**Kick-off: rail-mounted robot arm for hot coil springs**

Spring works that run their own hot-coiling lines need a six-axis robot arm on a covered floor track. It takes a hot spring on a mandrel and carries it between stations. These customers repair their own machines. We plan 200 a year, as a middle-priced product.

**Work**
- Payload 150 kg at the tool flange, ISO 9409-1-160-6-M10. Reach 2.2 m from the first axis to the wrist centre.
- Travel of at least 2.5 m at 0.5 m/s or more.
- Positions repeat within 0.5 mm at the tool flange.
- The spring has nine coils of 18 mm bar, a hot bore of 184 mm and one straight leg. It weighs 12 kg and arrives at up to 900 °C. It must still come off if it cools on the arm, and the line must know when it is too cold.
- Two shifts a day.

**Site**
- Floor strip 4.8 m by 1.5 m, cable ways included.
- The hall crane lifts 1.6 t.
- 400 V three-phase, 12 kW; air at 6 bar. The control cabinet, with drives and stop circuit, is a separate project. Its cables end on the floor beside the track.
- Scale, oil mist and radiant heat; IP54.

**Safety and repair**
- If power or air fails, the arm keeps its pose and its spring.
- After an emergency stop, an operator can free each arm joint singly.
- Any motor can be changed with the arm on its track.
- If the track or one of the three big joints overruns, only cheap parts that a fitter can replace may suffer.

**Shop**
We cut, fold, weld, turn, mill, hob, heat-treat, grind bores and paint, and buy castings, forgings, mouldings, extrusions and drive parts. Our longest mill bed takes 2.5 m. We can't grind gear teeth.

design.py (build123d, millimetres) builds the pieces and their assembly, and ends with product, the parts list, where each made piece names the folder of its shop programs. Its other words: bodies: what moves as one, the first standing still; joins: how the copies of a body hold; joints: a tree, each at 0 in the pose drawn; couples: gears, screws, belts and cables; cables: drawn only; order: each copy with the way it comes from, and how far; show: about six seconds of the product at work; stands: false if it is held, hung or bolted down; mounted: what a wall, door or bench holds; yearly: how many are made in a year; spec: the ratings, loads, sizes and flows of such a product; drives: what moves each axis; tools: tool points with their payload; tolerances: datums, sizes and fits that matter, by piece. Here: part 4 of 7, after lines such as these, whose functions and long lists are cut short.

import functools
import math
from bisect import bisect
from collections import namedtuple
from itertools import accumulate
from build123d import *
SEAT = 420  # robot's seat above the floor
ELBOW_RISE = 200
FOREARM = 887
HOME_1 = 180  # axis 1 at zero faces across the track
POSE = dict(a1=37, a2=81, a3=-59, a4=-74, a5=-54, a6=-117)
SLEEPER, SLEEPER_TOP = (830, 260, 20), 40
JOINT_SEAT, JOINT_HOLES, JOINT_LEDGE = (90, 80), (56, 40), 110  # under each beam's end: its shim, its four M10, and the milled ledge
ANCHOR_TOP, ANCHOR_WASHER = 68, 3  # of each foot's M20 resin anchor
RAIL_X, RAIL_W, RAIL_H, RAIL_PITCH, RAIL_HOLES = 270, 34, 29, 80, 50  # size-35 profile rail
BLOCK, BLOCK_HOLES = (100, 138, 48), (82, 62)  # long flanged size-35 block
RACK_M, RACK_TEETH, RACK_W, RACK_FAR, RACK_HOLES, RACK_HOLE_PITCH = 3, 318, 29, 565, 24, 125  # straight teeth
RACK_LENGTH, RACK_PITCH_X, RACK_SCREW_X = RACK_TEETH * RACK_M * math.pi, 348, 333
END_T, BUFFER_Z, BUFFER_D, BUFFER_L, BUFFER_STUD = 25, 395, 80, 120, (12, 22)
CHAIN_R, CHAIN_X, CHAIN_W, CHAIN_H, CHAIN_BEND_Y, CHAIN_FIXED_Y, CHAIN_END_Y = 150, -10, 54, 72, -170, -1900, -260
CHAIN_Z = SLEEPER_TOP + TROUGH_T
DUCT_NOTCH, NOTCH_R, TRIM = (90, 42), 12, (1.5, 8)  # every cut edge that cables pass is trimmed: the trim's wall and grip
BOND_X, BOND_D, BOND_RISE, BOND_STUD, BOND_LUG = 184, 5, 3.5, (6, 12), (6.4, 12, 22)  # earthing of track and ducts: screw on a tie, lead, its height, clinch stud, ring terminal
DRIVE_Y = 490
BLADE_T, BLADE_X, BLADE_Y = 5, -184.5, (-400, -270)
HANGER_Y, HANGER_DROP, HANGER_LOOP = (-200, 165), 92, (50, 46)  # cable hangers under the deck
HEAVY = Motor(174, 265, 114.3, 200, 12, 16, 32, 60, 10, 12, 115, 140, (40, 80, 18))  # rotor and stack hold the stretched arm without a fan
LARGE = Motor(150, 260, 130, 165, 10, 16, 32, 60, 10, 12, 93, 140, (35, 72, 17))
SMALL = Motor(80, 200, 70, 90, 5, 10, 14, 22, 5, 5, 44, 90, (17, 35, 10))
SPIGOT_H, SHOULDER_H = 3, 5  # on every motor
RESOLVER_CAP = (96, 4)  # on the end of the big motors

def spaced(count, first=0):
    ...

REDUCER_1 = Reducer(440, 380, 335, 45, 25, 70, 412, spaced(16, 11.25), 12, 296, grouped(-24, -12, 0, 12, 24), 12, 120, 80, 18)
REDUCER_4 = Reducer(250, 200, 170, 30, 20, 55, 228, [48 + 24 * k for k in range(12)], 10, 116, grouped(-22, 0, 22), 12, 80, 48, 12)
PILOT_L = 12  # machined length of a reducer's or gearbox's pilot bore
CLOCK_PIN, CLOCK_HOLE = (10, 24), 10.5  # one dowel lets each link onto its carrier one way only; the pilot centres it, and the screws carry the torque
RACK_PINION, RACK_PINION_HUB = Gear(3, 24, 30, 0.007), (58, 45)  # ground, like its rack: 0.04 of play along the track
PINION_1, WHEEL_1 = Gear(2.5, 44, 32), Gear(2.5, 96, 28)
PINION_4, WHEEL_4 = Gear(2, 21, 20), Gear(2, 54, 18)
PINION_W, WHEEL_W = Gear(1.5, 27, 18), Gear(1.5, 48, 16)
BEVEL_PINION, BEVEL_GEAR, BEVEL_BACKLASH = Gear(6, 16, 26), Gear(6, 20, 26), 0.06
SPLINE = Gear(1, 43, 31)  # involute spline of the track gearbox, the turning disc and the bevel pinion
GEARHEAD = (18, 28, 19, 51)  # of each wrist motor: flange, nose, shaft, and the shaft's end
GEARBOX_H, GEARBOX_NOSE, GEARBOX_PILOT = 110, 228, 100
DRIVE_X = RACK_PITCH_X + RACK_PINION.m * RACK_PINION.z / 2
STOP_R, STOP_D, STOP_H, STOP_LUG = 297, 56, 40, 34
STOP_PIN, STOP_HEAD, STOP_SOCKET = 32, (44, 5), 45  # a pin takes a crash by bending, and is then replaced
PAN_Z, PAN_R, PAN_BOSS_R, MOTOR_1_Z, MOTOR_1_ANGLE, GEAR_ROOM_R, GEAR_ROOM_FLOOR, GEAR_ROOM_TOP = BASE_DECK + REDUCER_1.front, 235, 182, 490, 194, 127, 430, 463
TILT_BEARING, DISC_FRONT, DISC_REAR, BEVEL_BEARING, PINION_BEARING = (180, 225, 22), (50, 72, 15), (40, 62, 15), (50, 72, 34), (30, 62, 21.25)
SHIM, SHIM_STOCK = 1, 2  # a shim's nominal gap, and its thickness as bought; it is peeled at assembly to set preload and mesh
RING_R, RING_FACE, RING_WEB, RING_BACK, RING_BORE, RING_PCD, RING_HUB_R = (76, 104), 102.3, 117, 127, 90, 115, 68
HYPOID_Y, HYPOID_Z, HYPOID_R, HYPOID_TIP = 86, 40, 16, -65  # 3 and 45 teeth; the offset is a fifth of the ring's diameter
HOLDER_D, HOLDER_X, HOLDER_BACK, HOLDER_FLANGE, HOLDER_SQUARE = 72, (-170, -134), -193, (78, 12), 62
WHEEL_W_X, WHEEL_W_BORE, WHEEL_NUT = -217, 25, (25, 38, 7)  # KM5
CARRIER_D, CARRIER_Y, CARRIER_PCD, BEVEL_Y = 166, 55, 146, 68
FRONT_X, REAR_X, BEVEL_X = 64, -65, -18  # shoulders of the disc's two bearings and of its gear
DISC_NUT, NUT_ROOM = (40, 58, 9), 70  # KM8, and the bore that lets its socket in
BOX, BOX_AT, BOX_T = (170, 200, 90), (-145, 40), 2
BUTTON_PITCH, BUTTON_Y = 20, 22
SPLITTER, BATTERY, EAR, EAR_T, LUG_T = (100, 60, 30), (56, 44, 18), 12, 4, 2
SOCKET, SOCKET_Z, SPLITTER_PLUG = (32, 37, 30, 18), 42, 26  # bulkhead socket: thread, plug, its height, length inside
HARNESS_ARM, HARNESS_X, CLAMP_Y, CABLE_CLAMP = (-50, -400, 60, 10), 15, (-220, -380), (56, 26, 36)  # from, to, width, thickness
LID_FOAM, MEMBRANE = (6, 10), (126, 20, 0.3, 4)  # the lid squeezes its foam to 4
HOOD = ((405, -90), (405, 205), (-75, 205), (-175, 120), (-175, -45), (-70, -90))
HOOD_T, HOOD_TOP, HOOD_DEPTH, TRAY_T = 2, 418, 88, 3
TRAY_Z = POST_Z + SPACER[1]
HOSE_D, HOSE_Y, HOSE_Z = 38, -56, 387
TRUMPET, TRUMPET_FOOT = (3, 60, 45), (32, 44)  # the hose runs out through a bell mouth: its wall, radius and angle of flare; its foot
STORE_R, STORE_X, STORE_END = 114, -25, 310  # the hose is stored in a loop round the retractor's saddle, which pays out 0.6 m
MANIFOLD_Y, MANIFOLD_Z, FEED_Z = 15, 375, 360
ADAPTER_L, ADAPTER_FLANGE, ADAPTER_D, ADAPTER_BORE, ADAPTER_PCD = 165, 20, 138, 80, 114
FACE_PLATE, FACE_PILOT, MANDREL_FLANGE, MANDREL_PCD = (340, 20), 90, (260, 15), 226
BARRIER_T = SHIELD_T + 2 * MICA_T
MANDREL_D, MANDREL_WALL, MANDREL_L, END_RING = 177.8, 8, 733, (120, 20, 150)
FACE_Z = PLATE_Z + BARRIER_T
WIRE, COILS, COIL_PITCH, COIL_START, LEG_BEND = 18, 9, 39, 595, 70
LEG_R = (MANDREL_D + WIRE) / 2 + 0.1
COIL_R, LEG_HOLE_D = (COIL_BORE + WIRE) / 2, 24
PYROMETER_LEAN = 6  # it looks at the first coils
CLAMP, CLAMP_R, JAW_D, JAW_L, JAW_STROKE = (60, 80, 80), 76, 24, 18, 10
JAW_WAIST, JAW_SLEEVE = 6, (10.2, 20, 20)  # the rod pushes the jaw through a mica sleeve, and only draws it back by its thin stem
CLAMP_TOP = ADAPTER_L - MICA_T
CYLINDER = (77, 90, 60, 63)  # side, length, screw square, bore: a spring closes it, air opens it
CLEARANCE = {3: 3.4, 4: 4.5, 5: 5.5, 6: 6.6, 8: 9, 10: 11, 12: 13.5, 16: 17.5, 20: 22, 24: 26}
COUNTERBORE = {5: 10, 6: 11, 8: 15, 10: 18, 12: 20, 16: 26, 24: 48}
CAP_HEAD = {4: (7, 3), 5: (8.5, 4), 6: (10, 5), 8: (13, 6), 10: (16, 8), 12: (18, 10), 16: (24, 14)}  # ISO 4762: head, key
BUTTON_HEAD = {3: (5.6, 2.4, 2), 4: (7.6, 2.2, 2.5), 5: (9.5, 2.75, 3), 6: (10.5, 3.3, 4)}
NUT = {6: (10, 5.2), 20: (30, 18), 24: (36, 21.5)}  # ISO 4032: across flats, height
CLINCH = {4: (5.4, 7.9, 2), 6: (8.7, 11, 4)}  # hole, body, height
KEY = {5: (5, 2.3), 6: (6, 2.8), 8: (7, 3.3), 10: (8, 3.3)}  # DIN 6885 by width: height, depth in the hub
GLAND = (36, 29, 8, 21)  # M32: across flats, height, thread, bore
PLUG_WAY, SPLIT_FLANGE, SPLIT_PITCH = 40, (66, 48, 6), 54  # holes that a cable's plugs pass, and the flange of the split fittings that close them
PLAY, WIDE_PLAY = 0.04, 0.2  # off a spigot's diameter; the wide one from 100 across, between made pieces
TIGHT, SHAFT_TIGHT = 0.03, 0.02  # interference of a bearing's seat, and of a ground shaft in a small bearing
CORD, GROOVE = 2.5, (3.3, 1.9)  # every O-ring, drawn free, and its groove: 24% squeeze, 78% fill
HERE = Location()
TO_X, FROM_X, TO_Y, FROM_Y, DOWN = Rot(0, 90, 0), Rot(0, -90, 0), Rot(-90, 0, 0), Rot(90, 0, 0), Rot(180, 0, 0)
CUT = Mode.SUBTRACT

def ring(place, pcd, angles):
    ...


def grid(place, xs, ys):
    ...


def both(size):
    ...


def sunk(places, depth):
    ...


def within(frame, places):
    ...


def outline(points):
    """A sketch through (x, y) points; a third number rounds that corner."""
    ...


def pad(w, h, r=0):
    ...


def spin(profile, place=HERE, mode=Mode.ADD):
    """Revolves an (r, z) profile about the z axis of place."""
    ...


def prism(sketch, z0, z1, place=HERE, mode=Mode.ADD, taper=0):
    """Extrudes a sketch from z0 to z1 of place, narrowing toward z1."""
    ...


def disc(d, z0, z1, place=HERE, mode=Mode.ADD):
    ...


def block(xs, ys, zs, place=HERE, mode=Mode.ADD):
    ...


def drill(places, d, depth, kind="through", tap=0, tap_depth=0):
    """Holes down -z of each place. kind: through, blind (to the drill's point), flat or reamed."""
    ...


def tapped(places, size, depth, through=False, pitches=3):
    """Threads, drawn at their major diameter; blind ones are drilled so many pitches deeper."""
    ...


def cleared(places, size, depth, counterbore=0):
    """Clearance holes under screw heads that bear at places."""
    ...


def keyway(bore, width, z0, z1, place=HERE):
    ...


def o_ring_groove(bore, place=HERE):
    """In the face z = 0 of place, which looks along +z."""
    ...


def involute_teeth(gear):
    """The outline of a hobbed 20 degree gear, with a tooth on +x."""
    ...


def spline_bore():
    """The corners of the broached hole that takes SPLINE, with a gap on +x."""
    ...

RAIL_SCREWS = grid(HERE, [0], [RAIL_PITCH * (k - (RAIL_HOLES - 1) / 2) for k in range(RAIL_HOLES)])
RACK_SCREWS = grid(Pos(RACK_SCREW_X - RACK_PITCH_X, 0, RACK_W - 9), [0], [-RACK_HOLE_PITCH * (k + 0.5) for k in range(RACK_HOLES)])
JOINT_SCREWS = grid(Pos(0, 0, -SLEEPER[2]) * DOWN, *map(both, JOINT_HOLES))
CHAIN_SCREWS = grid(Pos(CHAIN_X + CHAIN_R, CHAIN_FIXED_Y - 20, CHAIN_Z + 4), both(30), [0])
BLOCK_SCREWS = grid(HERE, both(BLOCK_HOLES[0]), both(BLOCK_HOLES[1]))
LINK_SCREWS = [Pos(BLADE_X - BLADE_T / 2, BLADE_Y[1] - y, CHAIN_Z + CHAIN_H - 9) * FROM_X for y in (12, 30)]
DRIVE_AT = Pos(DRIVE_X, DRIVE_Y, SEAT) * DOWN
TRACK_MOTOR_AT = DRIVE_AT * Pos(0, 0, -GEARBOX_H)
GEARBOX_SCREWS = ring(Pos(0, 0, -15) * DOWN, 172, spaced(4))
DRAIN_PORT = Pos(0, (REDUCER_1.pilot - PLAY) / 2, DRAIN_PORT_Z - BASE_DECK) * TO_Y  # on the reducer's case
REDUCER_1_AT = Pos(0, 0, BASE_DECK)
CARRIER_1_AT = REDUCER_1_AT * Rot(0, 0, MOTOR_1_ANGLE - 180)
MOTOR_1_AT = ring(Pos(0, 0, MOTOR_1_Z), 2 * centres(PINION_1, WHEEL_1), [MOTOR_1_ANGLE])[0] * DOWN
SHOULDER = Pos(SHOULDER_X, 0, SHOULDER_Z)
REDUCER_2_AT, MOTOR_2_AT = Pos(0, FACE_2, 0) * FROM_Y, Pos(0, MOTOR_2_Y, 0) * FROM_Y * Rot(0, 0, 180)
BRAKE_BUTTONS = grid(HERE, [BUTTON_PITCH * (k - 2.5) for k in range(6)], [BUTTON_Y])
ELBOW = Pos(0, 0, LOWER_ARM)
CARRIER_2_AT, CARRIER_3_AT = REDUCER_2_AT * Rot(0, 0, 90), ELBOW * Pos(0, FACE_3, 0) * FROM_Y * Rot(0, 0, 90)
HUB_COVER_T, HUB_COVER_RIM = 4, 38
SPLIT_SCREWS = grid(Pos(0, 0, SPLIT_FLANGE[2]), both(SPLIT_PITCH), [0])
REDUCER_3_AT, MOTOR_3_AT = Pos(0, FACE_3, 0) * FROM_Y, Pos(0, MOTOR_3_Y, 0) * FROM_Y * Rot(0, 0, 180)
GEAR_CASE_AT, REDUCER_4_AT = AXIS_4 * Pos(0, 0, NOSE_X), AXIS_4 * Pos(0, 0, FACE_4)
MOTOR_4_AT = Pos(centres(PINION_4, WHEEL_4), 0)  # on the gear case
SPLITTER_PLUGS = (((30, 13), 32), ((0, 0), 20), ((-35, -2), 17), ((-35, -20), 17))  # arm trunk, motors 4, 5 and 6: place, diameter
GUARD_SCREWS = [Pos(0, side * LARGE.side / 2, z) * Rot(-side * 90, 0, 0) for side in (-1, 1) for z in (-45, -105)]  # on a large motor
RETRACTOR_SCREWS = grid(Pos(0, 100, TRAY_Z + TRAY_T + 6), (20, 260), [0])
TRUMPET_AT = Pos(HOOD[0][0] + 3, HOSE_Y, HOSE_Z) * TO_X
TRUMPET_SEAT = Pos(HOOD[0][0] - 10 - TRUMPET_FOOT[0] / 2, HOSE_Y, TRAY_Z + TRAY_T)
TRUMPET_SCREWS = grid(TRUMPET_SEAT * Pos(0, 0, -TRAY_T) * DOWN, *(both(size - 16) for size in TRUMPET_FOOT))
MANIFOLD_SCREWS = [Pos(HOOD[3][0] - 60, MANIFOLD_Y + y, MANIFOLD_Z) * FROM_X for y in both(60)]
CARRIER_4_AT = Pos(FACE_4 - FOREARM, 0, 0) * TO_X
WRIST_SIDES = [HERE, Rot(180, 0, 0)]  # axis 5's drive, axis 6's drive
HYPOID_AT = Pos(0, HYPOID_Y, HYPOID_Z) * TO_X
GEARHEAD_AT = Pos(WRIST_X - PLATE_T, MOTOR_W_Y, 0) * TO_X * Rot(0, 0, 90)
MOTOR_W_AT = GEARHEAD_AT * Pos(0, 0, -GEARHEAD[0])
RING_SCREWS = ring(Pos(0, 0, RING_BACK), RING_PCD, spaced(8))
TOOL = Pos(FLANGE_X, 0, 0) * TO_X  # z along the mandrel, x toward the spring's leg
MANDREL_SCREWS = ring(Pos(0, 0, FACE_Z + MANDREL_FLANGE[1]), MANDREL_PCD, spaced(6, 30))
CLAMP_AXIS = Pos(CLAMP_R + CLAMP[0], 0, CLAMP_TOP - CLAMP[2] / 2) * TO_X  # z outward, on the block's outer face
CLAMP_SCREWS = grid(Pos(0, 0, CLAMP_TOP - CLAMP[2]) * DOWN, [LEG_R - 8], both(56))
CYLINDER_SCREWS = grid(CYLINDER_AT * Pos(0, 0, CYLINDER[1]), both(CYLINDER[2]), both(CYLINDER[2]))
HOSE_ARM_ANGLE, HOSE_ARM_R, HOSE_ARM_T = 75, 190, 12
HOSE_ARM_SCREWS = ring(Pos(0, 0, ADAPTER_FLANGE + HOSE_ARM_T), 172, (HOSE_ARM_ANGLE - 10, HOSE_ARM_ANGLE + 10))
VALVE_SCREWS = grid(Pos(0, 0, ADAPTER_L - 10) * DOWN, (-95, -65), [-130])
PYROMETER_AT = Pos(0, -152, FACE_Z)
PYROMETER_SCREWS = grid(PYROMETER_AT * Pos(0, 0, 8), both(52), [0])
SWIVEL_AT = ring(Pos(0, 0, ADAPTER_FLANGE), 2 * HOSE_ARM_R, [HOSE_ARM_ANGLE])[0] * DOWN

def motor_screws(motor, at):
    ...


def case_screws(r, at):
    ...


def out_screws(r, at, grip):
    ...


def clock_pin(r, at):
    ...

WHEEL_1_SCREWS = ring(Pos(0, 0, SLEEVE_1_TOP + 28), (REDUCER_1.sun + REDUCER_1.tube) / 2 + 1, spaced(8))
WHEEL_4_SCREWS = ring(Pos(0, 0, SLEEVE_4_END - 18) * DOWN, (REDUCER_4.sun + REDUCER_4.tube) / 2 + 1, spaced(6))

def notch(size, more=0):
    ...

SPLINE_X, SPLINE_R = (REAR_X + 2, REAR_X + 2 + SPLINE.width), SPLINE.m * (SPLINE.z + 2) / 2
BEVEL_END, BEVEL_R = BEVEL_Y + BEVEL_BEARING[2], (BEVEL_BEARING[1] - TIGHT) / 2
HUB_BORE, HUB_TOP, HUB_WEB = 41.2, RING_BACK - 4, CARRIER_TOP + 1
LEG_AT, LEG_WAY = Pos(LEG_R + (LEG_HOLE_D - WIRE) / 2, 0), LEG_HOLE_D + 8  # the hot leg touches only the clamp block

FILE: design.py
def make_mandrel_flange():
    with BuildPart() as part:
        disc(MANDREL_FLANGE[0], FACE_Z, FACE_Z + MANDREL_FLANGE[1])
        disc(END_RING[0] + 16, FACE_Z, FACE_Z + MANDREL_FLANGE[1], mode=CUT)
        drill([LEG_AT * Pos(3, 0, FACE_Z + MANDREL_FLANGE[1])], LEG_HOLE_D + 6, MANDREL_FLANGE[1])
        cleared(MANDREL_SCREWS, 10, MANDREL_FLANGE[1])
    return part.part


MANDREL_Z = FACE_Z + MANDREL_FLANGE[1]


def make_mandrel():
    with BuildPart() as part:
        disc(MANDREL_D, 0, MANDREL_L)
        disc(MANDREL_D - 2 * MANDREL_WALL, 0, MANDREL_L, mode=CUT)
    return part.part


END_RING_PROFILE = [(END_RING[0] / 2, 0), (MANDREL_D / 2 - 3, 0), (MANDREL_D / 2 - 3, 6), (END_RING[2] / 2, END_RING[1]), (END_RING[0] / 2, END_RING[1])]


def make_end_ring():
    """Its cone leads the coils onto the mandrel."""
    with BuildPart() as part:
        spin(END_RING_PROFILE)
    return part.part


def make_clamp_block():
    mouth = LEG_AT * Pos(0, 0, CLAMP_TOP)
    with BuildPart() as part:
        block((CLAMP_R, CLAMP_R + CLAMP[0]), both(CLAMP[1]), (CLAMP_TOP - CLAMP[2], CLAMP_TOP))
        drill([mouth], LEG_HOLE_D, CLAMP[2])
        spin([(0, 0), (0, -LEG_WAY / 2), (LEG_WAY / 2, 0)], mouth, CUT)
        drill([CLAMP_AXIS], JAW_D + 1, CLAMP_R + CLAMP[0] - LEG_R + 4, "blind")
        cleared(CLAMP_SCREWS, 8, CLAMP[2])
        tapped(sunk(CYLINDER_SCREWS, CYLINDER[1] + BARRIER_T), 8, 21)
    return part.part


JAW_TIP = LEG_R + WIRE / 2 - CLAMP_R - CLAMP[0]  # along the clamp's axis
JAW_END = JAW_TIP + JAW_L
JAW_SEAT = JAW_END + JAW_SLEEVE[2]
JAW_NECK, JAW_THREAD = (JAW_END + 2, JAW_SEAT + 2), 12
JAW_PROFILE = [(0, JAW_TIP), (JAW_D / 2 - 1, JAW_TIP), (JAW_D / 2, JAW_TIP + 1), (JAW_D / 2, JAW_END), (5, JAW_END), (5, JAW_NECK[1] + JAW_THREAD - 1), (4, JAW_NECK[1] + JAW_THREAD), (0, JAW_NECK[1] + JAW_THREAD)]


def make_clamp_jaw():
    with BuildPart() as part:
        spin(JAW_PROFILE)
        spin([(JAW_WAIST / 2, JAW_NECK[0]), (JAW_D, JAW_NECK[0]), (JAW_D, JAW_NECK[1]), (JAW_WAIST / 2, JAW_NECK[1])], mode=CUT)
    return part.part


def make_hose_arm():
    with BuildPart() as part:
        prism(outline([(ADAPTER_D / 2 + 3, -28, 4), (HOSE_ARM_R + 30, -30, 22), (HOSE_ARM_R + 30, 30, 22), (ADAPTER_D / 2 + 3, 28, 4)]), ADAPTER_FLANGE, ADAPTER_FLANGE + HOSE_ARM_T, Rot(0, 0, HOSE_ARM_ANGLE))
        cleared(HOSE_ARM_SCREWS, 8, HOSE_ARM_T)
        tapped([SWIVEL_AT], 12, HOSE_ARM_T, through=True)
    return part.part


def motor_bays(m):
    """Where the stator's bay, the rear shield, the brake and the resolver begin."""
    stator = -m.bearing[2] - 8
    shield = stator - m.stack - 20
    brake = shield - m.bearing[2]
    return stator, shield, brake, (brake - m.length) / 2 - 4


def motor_flute(m):
    return m.pcd / math.sqrt(8) - CAP_HEAD[m.screw][0] / 2 - 2


def motor_bore(m):
    return round(motor_flute(m) * math.sqrt(8)) - 8


def make_motor_housing(m):
    stator, shield, brake, _ = motor_bays(m)
    r, seat, flute = motor_bore(m) / 2, m.bearing[1] / 2, motor_flute(m)
    corner = (m.pcd - CAP_HEAD[m.screw][0]) / math.sqrt(2) - m.side / 2 + 1
    with BuildPart() as part:
        prism(pad(m.side, m.side, m.side / 10), 0, -m.flange)
        prism(pad(m.side, 2 * flute, 3), -m.flange, 30 - m.length)
        prism(pad(2 * flute, m.side, 3), -m.flange, 30 - m.length)
        disc(m.side - 6, -m.flange, 30 - m.length)
        prism(outline([(x * a, y * b) for x, y, swap in ((1, 1, 0), (-1, 1, 1), (-1, -1, 0), (1, -1, 1)) for a, b in ((m.side / 2 - 2, corner), (corner, m.side / 2 - 2))[:: 1 - 2 * swap]]), 30 - m.length, -m.length)
        disc(m.spigot - PLAY, 0, SPIGOT_H)
        block((0.12 * m.side, 0.45 * m.side), both(0.28 * m.side), (-m.length, -m.length - 0.14 * m.side))  # hybrid socket
        if m in (HEAVY, LARGE):
            disc(RESOLVER_CAP[0], -m.length, -m.length - RESOLVER_CAP[1])
            heads = ring(Pos(0, 0, -m.length) * DOWN, 0.8 * m.side, spaced(4, 45))
            disc(CAP_HEAD[5][0], 0, 5, heads)
            disc(CAP_HEAD[5][1], 2, 5, heads, CUT)
        spin([(0, SPIGOT_H), (m.bearing[0] / 2 + 0.1, SPIGOT_H), (m.bearing[0] / 2 + 0.1, -4), (seat, -4), (seat, stator), (r, stator), (r, shield), (seat, shield), (seat, brake), (r - 4, brake), (r - 4, 6 - m.length), (0, 6 - m.length)], mode=CUT)
        cleared(motor_screws(m, HERE), m.screw, m.flange)
        o_ring_groove(m.spigot + 2)
        if m == LARGE:
            disc(6, -10.5, 0, GUARD_SCREWS, CUT)
    return part.part


def make_motor_stator(m):
    stator, shield, _, _ = motor_bays(m)
    r, gap = motor_bore(m) / 2, m.rotor / 2 + 0.6
    with BuildPart() as part:
        spin([(gap + 2, stator - 1), (r - 4, stator - 1), (r - 4, stator - 10), (r, stator - 10), (r, shield + 10), (r - 4, shield + 10), (r - 4, shield + 1), (gap + 2, shield + 1), (gap + 2, shield + 10), (gap, shield + 10), (gap, stator - 10), (gap + 2, stator - 10)])
    return part.part


def shaft_end(d, z0, z1, key, screw):
    """A shaft's end with its key and its tapped centre hole."""
    spin([(0, z0), (d / 2, z0), (d / 2, z1 - 0.5), (d / 2 - 0.5, z1), (0, z1)])
    if key:
        block((0, d / 2 + KEY[key][1] - 0.3), both(key), (z0 + 3, z1 - 2))
    disc(screw, z1 - 2.4 * screw, z1, mode=CUT)


def make_motor_rotor(m):
    stator, shield, _, _ = motor_bays(m)
    with BuildPart() as part:
        disc(m.bearing[0], 10 - m.length, SHOULDER_H)
        disc(m.bearing[0] + 6, shield + 0.1, -m.bearing[2] - 4.1)
        disc(m.rotor, shield + 10, stator - 10)
        shaft_end(m.shaft, SHOULDER_H, m.end, m.key, m.end_screw)
    return part.part


def make_ring(bore, outside, z0, z1):
    with BuildPart() as part:
        disc(outside, z0, z1)
        disc(bore, z0, z1, mode=CUT)
    return part.part


def make_o_ring(bore):
    """It lies in the groove of that bore."""
    with BuildPart() as part:
        with Locations((0, 0, CORD / 2 - GROOVE[1])):
            Torus((bore + GROOVE[0]) / 2, CORD / 2)
    return part.part


def make_shim(bore, outside, screws=(), size=0):
    """outside: a diameter, or the function that gives its outline."""
    with BuildPart() as part:
        prism(outside(), 0, SHIM) if callable(outside) else disc(outside, 0, SHIM)
        disc(bore, 0, SHIM, mode=CUT)
        if screws:
            cleared([Pos(p.position.X, p.position.Y, SHIM) for p in screws], size, SHIM)
    return part.part


def make_motor_bearing(m):
    return make_ring(m.bearing[0] + 0.04, m.bearing[1], 0, m.bearing[2])


def make_motor_brake(m):
    _, _, brake, resolver = motor_bays(m)
    return make_ring(m.bearing[0] + 1, motor_bore(m) - 8, resolver + 4, brake)


def make_motor_resolver(m):
    return make_ring(m.bearing[0] + 0.6, motor_bore(m) * 0.6, 6 - m.length, motor_bays(m)[3] - 6)


CARRIER_1_RING = 2 * GEAR_ROOM_R + 6
TUBE_SEAL = {REDUCER_1.tube: 13, REDUCER_4.tube: 10}  # widths of lip seals 80x120 and 48x80


def reducer_zone(r):
    """Ends of the room between a reducer's two main bearings."""
    return 4 - r.back + r.race, r.front - 22 - r.race


def reducer_cranks(r):
    """Places of the three crankshafts, and the size of their planet gears."""
    radius = (r.sun + r.carrier - 22) / 4
    return ring(HERE, 2 * radius, spaced(3, 60)), 2 * radius - r.sun - 1


def carrier_posts(r, gap):
    half, inner = max(r.out_angles[: len(r.out_angles) // 3]) + 7, r.out_pcd / 2 - r.out_screw
    return [Rot(0, 0, a - half - gap) * Plane.XZ.location * outline([(inner - gap, z0), (r.carrier / 2 - 7 + gap, z0), (r.carrier / 2 - 7 + gap, z1), (inner - gap, z1)]) for a in spaced(3) for z0, z1 in [reducer_zone(r)]], 2 * (half + gap)


def make_reducer_case(r):
    low, high = reducer_zone(r)
    pilot, seat, pins = (r.pilot - PLAY) / 2, r.carrier / 2 + 9, r.carrier / 2 + 1
    with BuildPart() as part:
        spin([(seat, -r.back), (pilot - 1, -r.back), (pilot, 1 - r.back), (pilot, 0), (r.d / 2, 0), (r.d / 2, r.flange), (pilot, r.flange), (pilot, r.front - 8), (seat, r.front - 8), (seat, high), (pins, high), (pins, low), (seat, low)])
        disc(r.case_screw if r == REDUCER_1 else CLEARANCE[r.case_screw], 0, -r.flange, case_screws(r, HERE), CUT)
        if r == REDUCER_1:
            disc(8, 1, -r.pilot / 2 + seat - 1, DRAIN_PORT, CUT)
        else:
            o_ring_groove(r.pilot + 2, DOWN)
    return part.part


def make_reducer_carrier(r):
    low, high = reducer_zone(r)
    rim, seat, bore = (r.carrier - PLAY) / 2, r.carrier / 2 - 7, r.sun / 2 + 0.04
    cranks, planet = reducer_cranks(r)
    with BuildPart() as part:
        spin([(bore, -r.back), (rim, -r.back), (rim, 3.95 - r.back), (seat, 3.95 - r.back), (seat, low), (bore, low)])
        spin([(bore * bool(r.tube), high), (seat, high), (seat, r.front - 21.95), (rim, r.front - 21.95), (rim, r.front - 1), (rim - 1, r.front), (bore * bool(r.tube), r.front)])
        posts, angle = carrier_posts(r, 0)
        revolve(posts, Axis.Z, angle)
        disc(planet + 2, low, low + (high - low) / 4, cranks, CUT)
        disc(planet / 3, low - 10, high + 10, cranks, CUT)
        disc(CLOCK_PIN[0], 0, -CLOCK_PIN[1] / 2 - 1, clock_pin(r, HERE), CUT)
        if r == REDUCER_1:
            disc(CLEARANCE[r.out_screw], 0, -r.front - r.back, out_screws(r, HERE, 0), CUT)
            o_ring_groove(CARRIER_1_RING, Pos(0, 0, r.front))
        else:
            disc(r.out_screw, 0, -1.8 * r.out_screw, out_screws(r, HERE, 0), CUT)
    return part.part


def make_cycloid_stage(r):
    """Three crankshafts with their planet gears, and the two cycloid discs; teeth are not drawn."""
    low, high = reducer_zone(r)
    step, (cranks, planet) = (high - low) / 4, reducer_cranks(r)
    with BuildPart() as part:
        for z, throw in ((low + step + 1, 1), (low + 2.5 * step + 0.5, -1)):
            disc(r.carrier - 1, z, z + 1.5 * step - 1.5, Pos(throw, 0))
        disc(r.sun + 6, low, high, mode=CUT)
        posts, angle = carrier_posts(r, 2)
        revolve(posts, Axis.Z, angle, mode=CUT)
        disc(planet, low + 1, low + step - 1, cranks)
        disc(planet / 3, low - 10, high + 10, cranks)
    return part.part


def make_main_bearing(r):
    return make_ring(r.carrier - 13.94, r.carrier + 18, 0, r.race)


def make_output_seal(r):  # its lip is drawn free
    return make_ring(r.carrier - 2.2, r.carrier + 18, r.front - 20, r.front - 10)


def make_tube_seal(r):
    return make_ring(r.tube - 1.6, r.sun + 0.08, 0, TUBE_SEAL[r.tube])


def keyed_hub(z):
    disc(50, z, z + 62)
    disc(LARGE.shaft, z, z + 57, mode=CUT)
    keyway(LARGE.shaft, LARGE.key, z, z + 57)


def input_gear_end(r):
    low, high = reducer_zone(r)
    return low + (high - low) / 4


def make_input_gear(r, reach, grip):
    """Keyed on the motor's shaft and drawn home by a screw down its middle."""
    start = SHOULDER_H - reach
    with BuildPart() as part:
        disc(36, start, input_gear_end(r))
        disc(r.sun - PLAY, reducer_zone(r)[0] - 12, input_gear_end(r))
        keyed_hub(start)
        disc(CLEARANCE[12], start, input_gear_end(r), mode=CUT)
        disc(COUNTERBORE[12], LARGE.end + grip - reach, input_gear_end(r), mode=CUT)
    return part.part


def make_sun(r, z0, z1, screws, size):
    low, high = reducer_zone(r)
    with BuildPart() as part:
        disc(r.sun - PLAY, z0, z1)
        disc(r.sun + 5, low + 0.05, low + 0.95)
        disc(r.sun + 5, high - 6, high - 0.05)
        disc(r.tube + 2, z0, z1, mode=CUT)
        disc(size, 0, -2.5 * size, screws, CUT)
    return part.part


INPUT_GRIP = {"a2": 15, "a3": 180}
SUN_1_HOLES = within(REDUCER_1_AT.inverse(), sunk(WHEEL_1_SCREWS, 28))
SUN_4_HOLES = sunk(WHEEL_4_SCREWS, 18)
GEARBOX_MOTOR_HOLES = sunk(motor_screws(LARGE, Pos(0, 0, -GEARBOX_H)), LARGE.flange)
PINION_SHOULDER = GEARBOX_NOSE + SHOULDER_H
GEARBOX_END = PINION_SHOULDER + RACK_PINION_HUB[1] - 2

def make_gearbox_case():
    with BuildPart() as part:
        prism(pad(LARGE.side, LARGE.side, 15), -GEARBOX_H, 20 - GEARBOX_H)
        spin([(0, -GEARBOX_H), (68, -GEARBOX_H), (68, -15), (98, -15), (98, 0), (GEARBOX_PILOT / 2 - PLAY, 0), (GEARBOX_PILOT / 2 - PLAY, PILOT_L - 2), (GEARBOX_PILOT / 2 - 1, PILOT_L - 1), (45, PILOT_L - 1), (45, GEARBOX_NOSE), (0, GEARBOX_NOSE)])
        spin([(0, -GEARBOX_H), (LARGE.spigot / 2, -GEARBOX_H), (LARGE.spigot / 2, 4 - GEARBOX_H), (52.5, 4 - GEARBOX_H), (52.5, -12), (25.03, -12), (25.03, GEARBOX_NOSE), (0, GEARBOX_NOSE)], mode=CUT)
        cleared(GEARBOX_SCREWS, 10, 15)
        disc(10, 0, -18, GEARBOX_MOTOR_HOLES, CUT)
    return part.part


def make_gearbox_output():
    with BuildPart() as part:
        disc(102, -27, -12.05)
        disc(41, -42, -27, ring(HERE, 62, spaced(3)))
        disc(50, -27, PINION_SHOULDER)
        prism(outline(spline_bore()), PINION_SHOULDER, GEARBOX_END)
        disc(12, GEARBOX_END - 28.8, GEARBOX_END, mode=CUT)
    return part.part


def make_rack_pinion():
    """It sits on the flanks of the gearbox's spline without play, and the end screw draws it against the shoulder."""
    hub, length = RACK_PINION_HUB
    with BuildPart() as part:
        prism(involute_teeth(RACK_PINION), length - RACK_PINION.width, length)
        disc(hub, 0, length - RACK_PINION.width)
        prism(outline(spline_bore()), 0, length, mode=CUT)
    return part.part


def make_gearbox_sun():
    with BuildPart() as part:
        disc(20, -48, -27.05)
        keyed_hub(SHOULDER_H - GEARBOX_H)
    return part.part


def make_gearhead_case():
    flange, nose, _, _ = GEARHEAD
    with BuildPart() as part:
        prism(pad(SMALL.side, SMALL.side, SMALL.side / 10), -flange, 0)
        spin([(0, 0), ((SMALL.spigot - PLAY) / 2, 0), ((SMALL.spigot - PLAY) / 2, nose - 1), (SMALL.spigot / 2 - 1, nose), (0, nose)])
        spin([(0, -flange), (SMALL.spigot / 2, -flange), (SMALL.spigot / 2, 4 - flange), (29, 4 - flange), (29, 19.05), (12.53, 19.05), (12.53, nose), (0, nose)], mode=CUT)
        cleared(motor_screws(SMALL, Pos(0, 0, SMALL.flange - flange)), SMALL.screw, flange)
        o_ring_groove(SMALL.spigot + 2)
    return part.part


def make_gearhead_output():
    _, nose, shaft, end = GEARHEAD
    with BuildPart() as part:
        disc(22, 6, 15.05, ring(HERE, 33, spaced(3)))
        disc(56, 15.05, 19)
        disc(25, 19, nose + 1)
        shaft_end(shaft, nose + 1, end, 6, 6)
    return part.part


def make_gearhead_sun():
    start = SHOULDER_H - GEARHEAD[0]
    with BuildPart() as part:
        disc(26, start, 5.5)
        disc(10, 5.5, 15)
        disc(SMALL.shaft, start, SMALL.end - GEARHEAD[0], mode=CUT)
        keyway(SMALL.shaft, SMALL.key, start, SMALL.end - GEARHEAD[0])
    return part.part


def make_inner_ring(size):
    return make_ring(size[0], size[0] + 0.4 * (size[1] - size[0]) - 0.04, 0, size[2])


def make_outer_ring(size):
    """With the rolling elements; its faces stand back from the inner ring's shoulder."""
    bore, outside, width = size
    race, lip = (bore + 0.4 * (outside - bore)) / 2, (bore + 0.65 * (outside - bore)) / 2
    with BuildPart() as part:
        spin([(race, 2), (lip, 2), (lip, 0), (outside / 2, 0), (outside / 2, width), (lip, width), (lip, width - 2), (race, width - 2)])
    return part.part


def make_hypoid_ring():  # teeth are not drawn
    with BuildPart() as part:
        spin([(RING_BORE / 2, RING_WEB + SHIM), (RING_R[0], RING_WEB + SHIM), (RING_R[0], RING_FACE), (RING_R[1], RING_FACE), (RING_R[1], RING_BACK - 6), (RING_R[1] - 12, RING_BACK), (RING_BORE / 2, RING_BACK)])
        cleared(RING_SCREWS, 10, RING_BACK - RING_WEB)
    return part.part


WHEEL_KEY = (8, 22)
WHEEL_KEY_AT = Pos(WHEEL_W_BORE / 2 - 4, 0, -(HOLDER_BACK + WHEEL_W_X) / 2) * TO_X
PINION_THREAD = (-WHEEL_W_X, WHEEL_NUT[2] + 1 - WHEEL_W_X)


def make_hypoid_pinion():  # z points back from the wrist centre
    seat, collar, stem = (PINION_BEARING[0] + SHAFT_TIGHT) / 2, HYPOID_R + 2, WHEEL_W_BORE / 2
    with BuildPart() as part:
        spin([(0, -HYPOID_TIP), (HYPOID_R - 3, -HYPOID_TIP), (HYPOID_R, 12 - HYPOID_TIP), (HYPOID_R, -HOLDER_X[1] - 6), (collar, -HOLDER_X[1] - 6), (collar, -HOLDER_X[1]), (seat, -HOLDER_X[1]), (seat, -HOLDER_BACK - 2), (seat - 1, -HOLDER_BACK - 1),
              (stem, -HOLDER_BACK - 1), (stem, PINION_THREAD[1] - 1), (stem - 1, PINION_THREAD[1]), (0, PINION_THREAD[1])])
        block(both(WHEEL_KEY[1]), both(WHEEL_KEY[0]), (0, 6), WHEEL_KEY_AT, CUT)
    return part.part


def bevel_teeth(gear, mate):
    r, height, angle = gear.m * gear.z / 2, gear.m * mate.z / 2, math.radians(20)
    cone = math.hypot(r, height)
    back, toe = r * cone / height, 1 - gear.width / cone  # radius of the spur gear that the heel unrolls into

    def heel(h, side):
        rolled = math.acos(min(back * math.cos(angle) / (back + h), 1))
        half = side * ((math.pi * gear.m - BEVEL_BACKLASH) / 4 / back + math.tan(angle) - angle - math.tan(rolled) + rolled)
        up = (back + h) * math.cos(half) - back
        return Vector(r + up * height / cone, (back + h) * math.sin(half), height - up * r / cone)

    flank = [heel(h * gear.m, side) for side in (1, -1) for h in (-1.4, -0.7, -0.45, -0.2, 0.1, 0.4, 0.7, 1)[::side]]
    tooth = Solid.make_loft([Wire.make_polygon([p * k for p in flank]) for k in (1, toe)], ruled=True)
    root, _, floor = heel(-1.25 * gear.m, 0)
    spin([(0, floor * toe), (root * toe, floor * toe), (root, floor), (root - 2, floor + 2), (0, floor + 2)])
    with PolarLocations(0, gear.z):
        add(tooth)


def make_bevel_pinion():
    with BuildPart() as part:
        bevel_teeth(BEVEL_PINION, BEVEL_GEAR)
        disc(58, 60, BEVEL_Y - SHIM)
        disc(BEVEL_BEARING[0] + SHAFT_TIGHT, BEVEL_Y - SHIM, BEVEL_END - 0.5)
        prism(involute_teeth(SPLINE), BEVEL_END - 0.5, HUB_TOP - 1)
        disc(12, HUB_TOP - 30, HUB_TOP, mode=CUT)
    return part.part


def make_bevel_gear():
    with BuildPart() as part:
        bevel_teeth(BEVEL_GEAR, BEVEL_PINION)
        disc(58, -BEVEL_X, 50)
        disc(53, 50, -REAR_X - SHIM)
        disc(2 * SPLINE_R + 0.6, 0, -SPLINE_X[1], mode=CUT)
        prism(outline(spline_bore()), -SPLINE_X[1], -REAR_X, mode=CUT)
    return part.part


def make_key(width, length):  # DIN 6885 B
    with BuildPart() as part:
        block(both(length - 0.1), both(width - 0.02), (0, KEY[width][0]))
    return part.part


def make_lock_nut(thread, outside, height):
    with BuildPart() as part:
        spin([(thread / 2, 0), (outside / 2 - 4, 0), (outside / 2, 2), (outside / 2, height), (thread / 2, height)])
        block((outside / 2 - 2.5, outside), both(6), (0, height), [Rot(0, 0, a) for a in spaced(4)], CUT)
    return part.part


def make_end_cap():
    with BuildPart() as part:
        disc(NUT_ROOM, 0, 4)
    return part.part


def make_rail():
    half = [(RAIL_W / 2, 0), (RAIL_W / 2, 8), (RAIL_W / 2 - 5, 13), (RAIL_W / 2 - 5, 17), (RAIL_W / 2, 21), (RAIL_W / 2, RAIL_H - 3), (RAIL_W / 2 - 3, RAIL_H)]
    with BuildPart() as part:
        prism(outline(half + [(-x, z) for x, z in half[::-1]]), *both(RAIL_PITCH * (RAIL_HOLES - 0.5)), FROM_Y)
        disc(14, RAIL_H - 12, RAIL_H, RAIL_SCREWS, CUT)
        disc(9, 0, RAIL_H, RAIL_SCREWS, CUT)
    return part.part


def make_guide_block():
    half = [(RAIL_W / 2 + 0.05, 7.5), (RAIL_W / 2 + 0.05, 8.1), (RAIL_W / 2 - 4.95, 13.05), (RAIL_W / 2 - 4.95, 16.95), (RAIL_W / 2 + 0.05, 20.95), (RAIL_W / 2 + 0.05, RAIL_H - 2.95), (RAIL_W / 2 - 2.95, RAIL_H + 0.05)]
    with BuildPart() as part:
        block(both(68), both(BLOCK[1]), (7.5, BLOCK[2] - 2))
        block(both(BLOCK[0]), both(106), (BLOCK[2] - 18, BLOCK[2]))
        prism(outline(half + [(-x, z) for x, z in half[::-1]]), *both(BLOCK[1]), FROM_Y, CUT)
        disc(10, 0, BLOCK[2], BLOCK_SCREWS, CUT)
    return part.part


def make_rack():
    pitch, back, flank = RACK_M * math.pi, RACK_M - RACK_W, RACK_M * math.tan(math.radians(20))
    half = pitch / 4 + RACK_M * RACK_PINION.backlash / 2
    gaps = [(x, -pitch * (k + 0.5) + side * w) for k in range(RACK_TEETH) for side in (1, -1) for x, w in ((RACK_M, half + flank), (-1.25 * RACK_M, half - 1.25 * flank))[::side]]
    with BuildPart() as part:
        prism(outline([(back, 0), (RACK_M, 0), *gaps, (RACK_M, -RACK_LENGTH), (back, -RACK_LENGTH)]), 0, RACK_W)
        disc(14, 0, 9, RACK_SCREWS, CUT)
        disc(9, 0, -RACK_W, RACK_SCREWS, CUT)
    return part.part


def make_energy_chain():
    def run(width, z0, z1, mode):
        turn = Pos(CHAIN_X, CHAIN_BEND_Y, CHAIN_Z)
        revolve(turn * Plane.XZ.location * Pos(CHAIN_R, (z0 + z1) / 2) * pad(width, z1 - z0), Axis(turn), 180, mode=mode)
        for side, end in ((1, CHAIN_FIXED_Y), (-1, CHAIN_END_Y)):
            block(both(width), (0, end - CHAIN_BEND_Y), (z0, z1), turn * Pos(side * CHAIN_R, 0), mode)

    with BuildPart() as part:
        run(CHAIN_W, 0, CHAIN_H, Mode.ADD)
        run(CHAIN_W - 8, 5, CHAIN_H - 5, CUT)
        block(both(CHAIN_W), (0, 40), (12, CHAIN_H - 12), [Pos(CHAIN_X + CHAIN_R, y, CHAIN_Z) for y in range(CHAIN_FIXED_Y + 30, CHAIN_BEND_Y - 50, 67)], CUT)
        block(both(CHAIN_W - 8), (0, -35), (0, 4), Pos(CHAIN_X + CHAIN_R, CHAIN_FIXED_Y, CHAIN_Z))
        cleared(CHAIN_SCREWS, 6, 4)
    return part.part


def make_chain_end_link():
    xs, ys = (BLADE_X + BLADE_T / 2, CHAIN_X - CHAIN_R + CHAIN_W / 2 - 2), (CHAIN_END_Y - 0.5, BLADE_Y[1] - 40)
    with BuildPart() as part:
        block(xs, ys, (CHAIN_Z + 1, CHAIN_Z + CHAIN_H))
        block((xs[0] + 1.5, xs[1] - 3), ys, (CHAIN_Z + 4, CHAIN_Z + CHAIN_H - 16), mode=CUT)
        disc(5, -BLADE_T, -BLADE_T - 14, LINK_SCREWS, CUT)
    return part.part


def make_track_buffer():
    with BuildPart() as part:
        size, length = BUFFER_STUD
        spin([(0, -length), (size / 2, -length), (size / 2, 0), (BUFFER_D / 2, 0), (BUFFER_D / 2, BUFFER_L, 12), (0, BUFFER_L)])
    return part.part


def make_stop_buffer():
    return make_ring(STOP_PIN, STOP_D, 0, STOP_H - STOP_HEAD[1])


def make_anchor():
    with BuildPart() as part:
        spin([(0, 0), (10, 0), (10, ANCHOR_TOP - 1.5), (8.5, ANCHOR_TOP), (0, ANCHOR_TOP)])
    return part.part


def make_cable_hanger():
    (w, h), middle = HANGER_LOOP, Pos(0, 0, HANGER_DROP) * FROM_Y
    with BuildPart() as part:
        spin([(0, -14), (4, -14), (4, 0), (7, 0), (7, HANGER_DROP - h / 2), (0, HANGER_DROP - h / 2)])
        prism(pad(w + 8, h + 8, 12), *both(20), middle)
        prism(pad(w, h, 8), *both(20), middle, CUT)
    return part.part


def make_edge_trim(size, t):
    wall, grip = TRIM
    with BuildPart() as part:
        prism(notch(size, grip), 0, wall)
        prism(notch(size), -t, 0)
        prism(notch(size, grip), -t - wall, -t)
        prism(notch(size, -wall), -t - wall, wall, mode=CUT)
    return part.part


def make_bond_lug():
    hole, outside, reach = BOND_LUG
    with BuildPart() as part:
        disc(outside, 0, LUG_T)
        block((0, reach / 2 + 1), both(BOND_D), (0, LUG_T))
        disc(BOND_D + 1, reach / 2, reach, Pos(0, 0, BOND_RISE) * TO_X)
        disc(hole, 0, LUG_T, mode=CUT)
    return part.part


def make_clinch_stud():
    size, length = BOND_STUD
    with BuildPart() as part:
        spin([(0, 0), (size / 2, 0), (size / 2, length - 0.6), (size / 2 - 0.6, length), (0, length)])
    return part.part


def make_joint_shim():
    with BuildPart() as part:
        prism(pad(JOINT_SEAT[0], JOINT_SEAT[1] - 4, 4), -SHIM, 0)
        cleared(JOINT_SCREWS, 12, SLEEPER[2])
    return part.part


def make_cable_clamp(small):
    w, t, h = CABLE_CLAMP
    with BuildPart() as part:
        block(both(w), both(t), (0, h))
        for x, d in ((HARNESS_X, 20), (-HARNESS_X, small)):
            disc(d, *both(t), Pos(x, 0, h / 2) * TO_Y, CUT)
        cleared([Pos(0, 0, h)], 6, h)
    return part.part


def make_drain_fitting():
    with BuildPart() as part:
        spin([(2, -7), (4, -7), (4, 0), (6, 0), (6, 18), (2, 18)])
    return part.part


def make_drain_cock():
    with BuildPart() as part:
        hexagon(19, 0, 26)
        disc(12, -14, 40)
        disc(4, -14, 8, mode=CUT)
    return part.part


def make_lubricator():
    with BuildPart() as part:
        spin([(0, -14), (6, -14), (6, 0), (14, 0), (14, 12), (36, 30), (36, 130, 8), (0, 130)])
    return part.part


def make_grease_nozzle():
    with BuildPart() as part:
        hexagon(10, 0, 12)
        spin([(0, 0), (0, -24), (1.5, -24), (3, -12), (3, 0)])
    return part.part


def make_screw_plug(size, length):
    with BuildPart() as part:
        disc(size, 0, -length)
        hexagon(size / 2, -length / 2, 0, CUT)
    return part.part


def make_corner_seal():
    """Sealer in the open corner of the folded box."""
    gap, bend = 2.5 * BOX_T, 2 * BOX_T
    with BuildPart() as part:
        prism(outline([(0, 0, bend), (-gap, 0), (-gap, -bend), (-bend, -gap), (0, -gap)]), 0, BOX[2] - bend)
    return part.part


def make_membrane():
    """A raised rim round each button keeps it from being pressed by chance."""
    length, width, skin, rim = MEMBRANE
    with BuildPart() as part:
        prism(pad(length, width, 4), 0, rim)
        disc(14, skin, rim, within(Pos(0, -BUTTON_Y), BRAKE_BUTTONS), CUT)
    return part.part


def make_junction_box():
    with BuildPart() as part:
        prism(outline([(160, 80), (160, 235, 15), (-60, 235, 60), (-150, 190, 30), (-150, 0), (30, 0), (30, 60), (-40, 70), (-40, 140), (90, 140), (110, 80)]), *both(100), TO_X * Rot(0, 0, 90))
        disc(34, 235, 255, grid(HERE, both(46), (95, 135)) + [Pos(-23, 55)])
        disc(16, 235, 265, Pos(23, 55))  # air coupling
    return part.part


def make_base_plug():
    with BuildPart() as part:
        spin([(0, -14), (16, -14), (16, 0), (22, 0), (22, 58), (19, 58), (19, 97, 8), (0, 97)])
        disc(38, 0, 70, Pos(0, 0, 78) * TO_X)
    return part.part


def make_conduit_fitting(d):
    with BuildPart() as part:
        spin([(12.5, -12), (16, -12), (16, 0), (d / 2 + 4, 0), (d / 2 + 6, 8), (d / 2 + 6, 32, 3), (d / 2 + 0.5, 32), (d / 2 + 0.5, 10), (12.5, 10)])
    return part.part


def make_gland():
    across, height, thread, bore = GLAND
    with BuildPart() as part:
        hexagon(across, 0, 5)
        spin([(0, -thread), (16, -thread), (16, 5), (across / 2, 5), (across / 2, height, 5), (0, height)])
        disc(bore, -thread, height, mode=CUT)
    return part.part


def make_split_fitting(outside, height, bore, mouth):
    """Two halves on a sealed flange close round the cable, or round its conduit."""
    with BuildPart() as part:
        prism(pad(*SPLIT_FLANGE[:2], 20), 0, SPLIT_FLANGE[2])
        spin([(0, -HUB_COVER_T), (PLUG_WAY / 2 - 0.3, -HUB_COVER_T), (PLUG_WAY / 2 - 0.3, 1), (outside / 2, 1), (outside / 2, height, 3), (0, height)])
        disc(bore, -HUB_COVER_T, 10, mode=CUT)
        disc(mouth, 10, height, mode=CUT)
        cleared(SPLIT_SCREWS, 5, SPLIT_FLANGE[2])
    return part.part


def make_split_grommet():
    with BuildPart() as part:
        spin([(7.2, 0), (PLUG_WAY / 2 + 3, 0), (PLUG_WAY / 2 + 3, -3), (PLUG_WAY / 2 + 0.3, -3), (PLUG_WAY / 2 + 0.3, -23), (PLUG_WAY / 2 - 2, -26), (7.2, -26)])
    return part.part


def make_box_socket():
    thread, plug, height, inside = SOCKET
    with BuildPart() as part:
        spin([(0, -inside), (thread / 2, -inside), (thread / 2, 0), (plug / 2, 0), (plug / 2, height, 3), (13, height), (13, height - 12), (0, height - 12)])
    return part.part


def eared_body(size):
    block(both(size[0] + 2 * EAR + 10), both(12), (0, EAR_T))
    block(both(size[0]), both(size[1]), (0, size[2]))
    cleared(grid(Pos(0, 0, EAR_T), both(size[0] + 2 * EAR), [0]), 4, EAR_T)


def make_battery():
    with BuildPart() as part:
        eared_body(BATTERY)
    return part.part


def make_harness_splitter():
    with BuildPart() as part:
        eared_body(SPLITTER)
        for at, d in SPLITTER_PLUGS:
            disc(d, SPLITTER[2], SPLITTER[2] + SPLITTER_PLUG, Pos(*at))
        disc(SOCKET[0], 0, -HUB_COVER_T - SOCKET[2])
    return part.part


def make_retractor():
    """A spring draws the saddle back along its rail; the hose's end is held in the clamp at the front."""
    floor, middle, r = TRAY_Z + TRAY_T, HOSE_Y + STORE_R, HOSE_D / 2
    with BuildPart() as part:
        disc(2 * STORE_R - HOSE_D - 1, HOSE_Z - r + 1, HOSE_Z + r, Pos(STORE_X, middle))
        block((STORE_X + 20, STORE_END), both(600), (floor, HOOD_TOP), mode=CUT)
        block((STORE_X - 20, STORE_X + 20), (56, 86), (floor, HOSE_Z))
        block((STORE_X, STORE_END + 25), (56, 86), (floor, floor + 14))
        block((STORE_END, STORE_END + 25), (56, middle + STORE_R), (floor, floor + 14))
        block((STORE_END, STORE_END + 25), both(HOSE_D + 4), (floor, HOSE_Z + r + 3), Pos(0, middle + STORE_R))
        block(both(24), (-16, 12), (0, -6), RETRACTOR_SCREWS)
        cleared(RETRACTOR_SCREWS, 6, 6)
    return part.part


def make_hose_guide():
    (wall, flare, angle), bore, back = TRUMPET, HOSE_D / 2 + 1, TRUMPET_SEAT.position.X - TRUMPET_FOOT[0] / 2 - TRUMPET_AT.position.X
    bend = flare * math.tan(math.radians(angle / 2))
    lip, across = Vector(bore, bend) + Vector(0, bend + 2).rotate(Axis.Z, -angle), Vector(wall, 0).rotate(Axis.Z, -angle)
    with BuildPart() as part:
        block(*map(both, TRUMPET_FOOT), (0, HOSE_Z - TRAY_Z - TRAY_T), TRUMPET_SEAT)
        spin([(0, back), (bore + wall, back), (bore + wall, bend * (1 - wall / flare), flare - wall), tuple(lip + across)[:2], (lip.X, lip.Y), (0, lip.Y)], TRUMPET_AT)
        spin([(0, back), (bore + 2, back), (bore, back + 4, 6), (bore, bend, flare), (lip.X, lip.Y), (0, lip.Y)], TRUMPET_AT, CUT)
        disc(6, -TRAY_T, -TRAY_T - 12, TRUMPET_SCREWS, CUT)
    return part.part


def make_manifold():
    with BuildPart() as part:
        prism(pad(54, 110, 5), 0, 60, Pos(HOOD[3][0], MANIFOLD_Y, MANIFOLD_Z) * FROM_X)
        disc(16, 0, 12, grid(Pos(HOOD[3][0] - 32, MANIFOLD_Y, MANIFOLD_Z + 27), [0], (-38, 0, 38)))
        cleared(MANIFOLD_SCREWS, 6, 60)
    return part.part


def make_hose_swivel():
    with BuildPart() as part:
        spin([(0, -8), (6, -8), (6, 0), (18, 0), (18, 6), (32, 18, 14), (32, 56, 14), (16, 68), (0, 68)])
    return part.part


def make_cylinder_body():
    with BuildPart() as part:
        prism(pad(CYLINDER[0], CYLINDER[0], 5), 0, CYLINDER[1])
        disc(16.06, 0, 9, mode=CUT)
        disc(CYLINDER[3], 9, 22 + JAW_STROKE, mode=CUT)
        disc(CLEARANCE[8], 0, CYLINDER[1], grid(HERE, both(CYLINDER[2]), both(CYLINDER[2])), CUT)
    return part.part


ROD_END = JAW_SEAT - BARRIER_T


def make_cylinder_piston():
    with BuildPart() as part:
        disc(16, ROD_END, 10)
        disc(CYLINDER[3] - 0.06, 10, 22)
        disc(10, ROD_END, ROD_END + 17, mode=CUT)
        disc(10.5, ROD_END, ROD_END + 4, mode=CUT)
    return part.part


def make_clamp_valve():
    with BuildPart() as part:
        prism(pad(145, 85, 6), ADAPTER_L, ADAPTER_L - 60, Pos(-132, 187))
        block((-105, -55), (120, 150), (ADAPTER_L - 10, ADAPTER_L))
        cleared(VALVE_SCREWS, 6, 10)
    return part.part


def make_pyrometer():
    with BuildPart() as part:
        prism(pad(68, 32, 6), 0, 8, PYROMETER_AT)
        spin([(0, 4), (15, 4), (15, 110), (18, 110), (18, 150), (0, 150)], PYROMETER_AT * Rot(-PYROMETER_LEAN, 0, 0))
        cleared(PYROMETER_SCREWS, 6, 8)
    return part.part


def make_hot_spring():
    """The work: a straight leg that turns into nine coils."""
    start, turn = COIL_START - LEG_BEND, math.pi / 2 - math.atan2(COIL_PITCH, 2 * math.pi * COIL_R)
    bend = [(math.degrees(LEG_BEND * (1 - math.cos(turn * k / 4)) / COIL_R), start + LEG_BEND * math.sin(turn * k / 4)) for k in range(5)]
    coil = Rot(0, 0, bend[-1][0]) * Edge.make_helix(COIL_PITCH, COIL_PITCH, COIL_R, (0, 0, bend[-1][1]))
    knee = Edge.make_spline([Vector(COIL_R, 0, z).rotate(Axis.Z, angle) for angle, z in bend], [Vector(0, 0, 1), coil % 0])
    with BuildPart() as part:
        disc(WIRE - PLAY, CLAMP_TOP - CLAMP[2] - 6, start, Pos(COIL_R, 0))
        for path in [knee, *(Pos(0, 0, COIL_PITCH * k) * coil for k in range(COILS))]:
            sweep(Plane(path @ 0, z_dir=path % 0) * Face(Wire.make_circle((WIRE - PLAY) / 2)), path, is_frenet=True)
    return part.part


def hexagon(across, z0, z1, mode=Mode.ADD):
    with BuildSketch() as sketch:
        RegularPolygon(across / 2, 6, major_radius=False)
    prism(sketch.sketch, z0, z1, mode=mode)


@functools.cache
def make_screw(standard, size, length):
    with BuildPart() as part:
        spin([(0, 0), (0, -length), (size / 2 - 0.5, -length), (size / 2, 0.5 - length), (size / 2, 0)])
        if standard == "ISO4017":
            hexagon(1.5 * size, 0, 15)
        elif standard == "ISO4762":
            head, key = CAP_HEAD[size]
            spin([(0, 0), (head / 2, 0), (head / 2, 0.9 * size), (head / 2 - 0.1 * size, size), (0, size)])
            hexagon(key, 0.45 * size, size, CUT)
        else:
            head, height, key = BUTTON_HEAD[size]
            spin([(0, 0), (head / 2, 0), (head / 2, 0.2 * height), (0.4 * head, 0.65 * height), (0.25 * head, height), (0, height)])
            hexagon(key, 0.4 * height, height, CUT)
    return part.part


def make_nut(size):
    with BuildPart() as part:
        hexagon(NUT[size][0], 0, NUT[size][1])
        disc(size, 0, NUT[size][1], mode=CUT)
    return part.part


def make_clinch_nut(size):
    hole, outside, height = CLINCH[size]
    with BuildPart() as part:
        spin([(size / 2, -0.9), (hole / 2, -0.9), (hole / 2, 0), (outside / 2, 0), (outside / 2, height), (size / 2, height)])
    return part.part


def make_dowel(d, length):
    with BuildPart() as part:
        spin([(0, 0), (0.4 * d, 0), (d / 2, 0.1 * d), (d / 2, length - 0.1 * d), (0.4 * d, length), (0, length)])
    return part.part


# ---------------------------------------------------------------- the links' frames, in the pose of work
BASE = Pos(0, 0, SEAT)
FRAME = BASE * Rot(0, 0, HOME_1 + POSE["a1"])
LOWER = FRAME * SHOULDER * Rot(0, POSE["a2"], 0)
HOUSING = LOWER * ELBOW * Rot(0, POSE["a3"], 0)
WRIST = HOUSING * Pos(FOREARM, 0, ELBOW_RISE) * Rot(POSE["a4"], 0, 0)
TILT = WRIST * Rot(0, POSE["a5"], 0)
DISC = TILT * Rot(POSE["a6"], 0, 0)
HAND = DISC * TOOL


def bearing_to(frame, other):
    """The angle at which the origin of other lies from frame."""
    there = (frame.inverse() * other).position
    return math.degrees(math.atan2(there.Y, there.X))


def aimed(frame, other, more=0):
    return frame * Rot(0, 0, bearing_to(frame, other) + more)


def placed(frame, places, piece):
    return [frame * p * piece for p in places]


MOTORS = dict(track=TRACK_MOTOR_AT * Rot(0, 0, 180), a1=FRAME * MOTOR_1_AT * Rot(0, 0, -90), a2=FRAME * SHOULDER * MOTOR_2_AT, a3=HOUSING * MOTOR_3_AT,
              a4=HOUSING * GEAR_CASE_AT * MOTOR_4_AT * Rot(0, 0, 180), a5=WRIST * MOTOR_W_AT, a6=WRIST * WRIST_SIDES[1] * MOTOR_W_AT)
CASES = dict(a1=BASE * REDUCER_1_AT, a2=FRAME * SHOULDER * REDUCER_2_AT, a3=HOUSING * REDUCER_3_AT, a4=HOUSING * REDUCER_4_AT)
CARRIERS = dict(a1=FRAME * CARRIER_1_AT, a2=LOWER * CARRIER_2_AT, a3=LOWER * CARRIER_3_AT, a4=WRIST * CARRIER_4_AT)
HYPOIDS = [WRIST * side * HYPOID_AT for side in WRIST_SIDES]
GEARHEADS = [WRIST * side * GEARHEAD_AT for side in WRIST_SIDES]
# Gears are turned so that a tooth of the wheel stands in a gap of its pinion.
RACK_PINION_AT = DRIVE_AT * Rot(0, 0, 180 + 180 / RACK_PINION.z + math.degrees((RACK_FAR - DRIVE_Y) / (DRIVE_X - RACK_PITCH_X)))
SUN_1_AT, SUN_4_AT = aimed(CARRIERS["a1"], MOTORS["a1"]), CASES["a4"]

WHEELS_AT = [aimed(at * DOWN, MOTORS[axis]) for at, axis in zip(HYPOIDS, ("a5", "a6"))]
OUTPUTS_AT = [aimed(at, wheel, 180 / PINION_W.z) for at, wheel in zip(GEARHEADS, HYPOIDS)]
ROTORS = dict(MOTORS, a1=aimed(MOTORS["a1"], CASES["a1"], 180 / PINION_1.z), a4=aimed(MOTORS["a4"], CASES["a4"], 180 / PINION_4.z))
BEVEL_GEAR_AT = DISC * TO_X * DOWN
BEVEL_PINION_AT = aimed(TILT * FROM_Y, TILT * Pos(-1, 0), (bearing_to(BEVEL_GEAR_AT, TILT * Pos(0, -1)) * BEVEL_GEAR.z + 180) / BEVEL_PINION.z)
RINGS_AT = [TILT * TO_Y, BEVEL_PINION_AT]
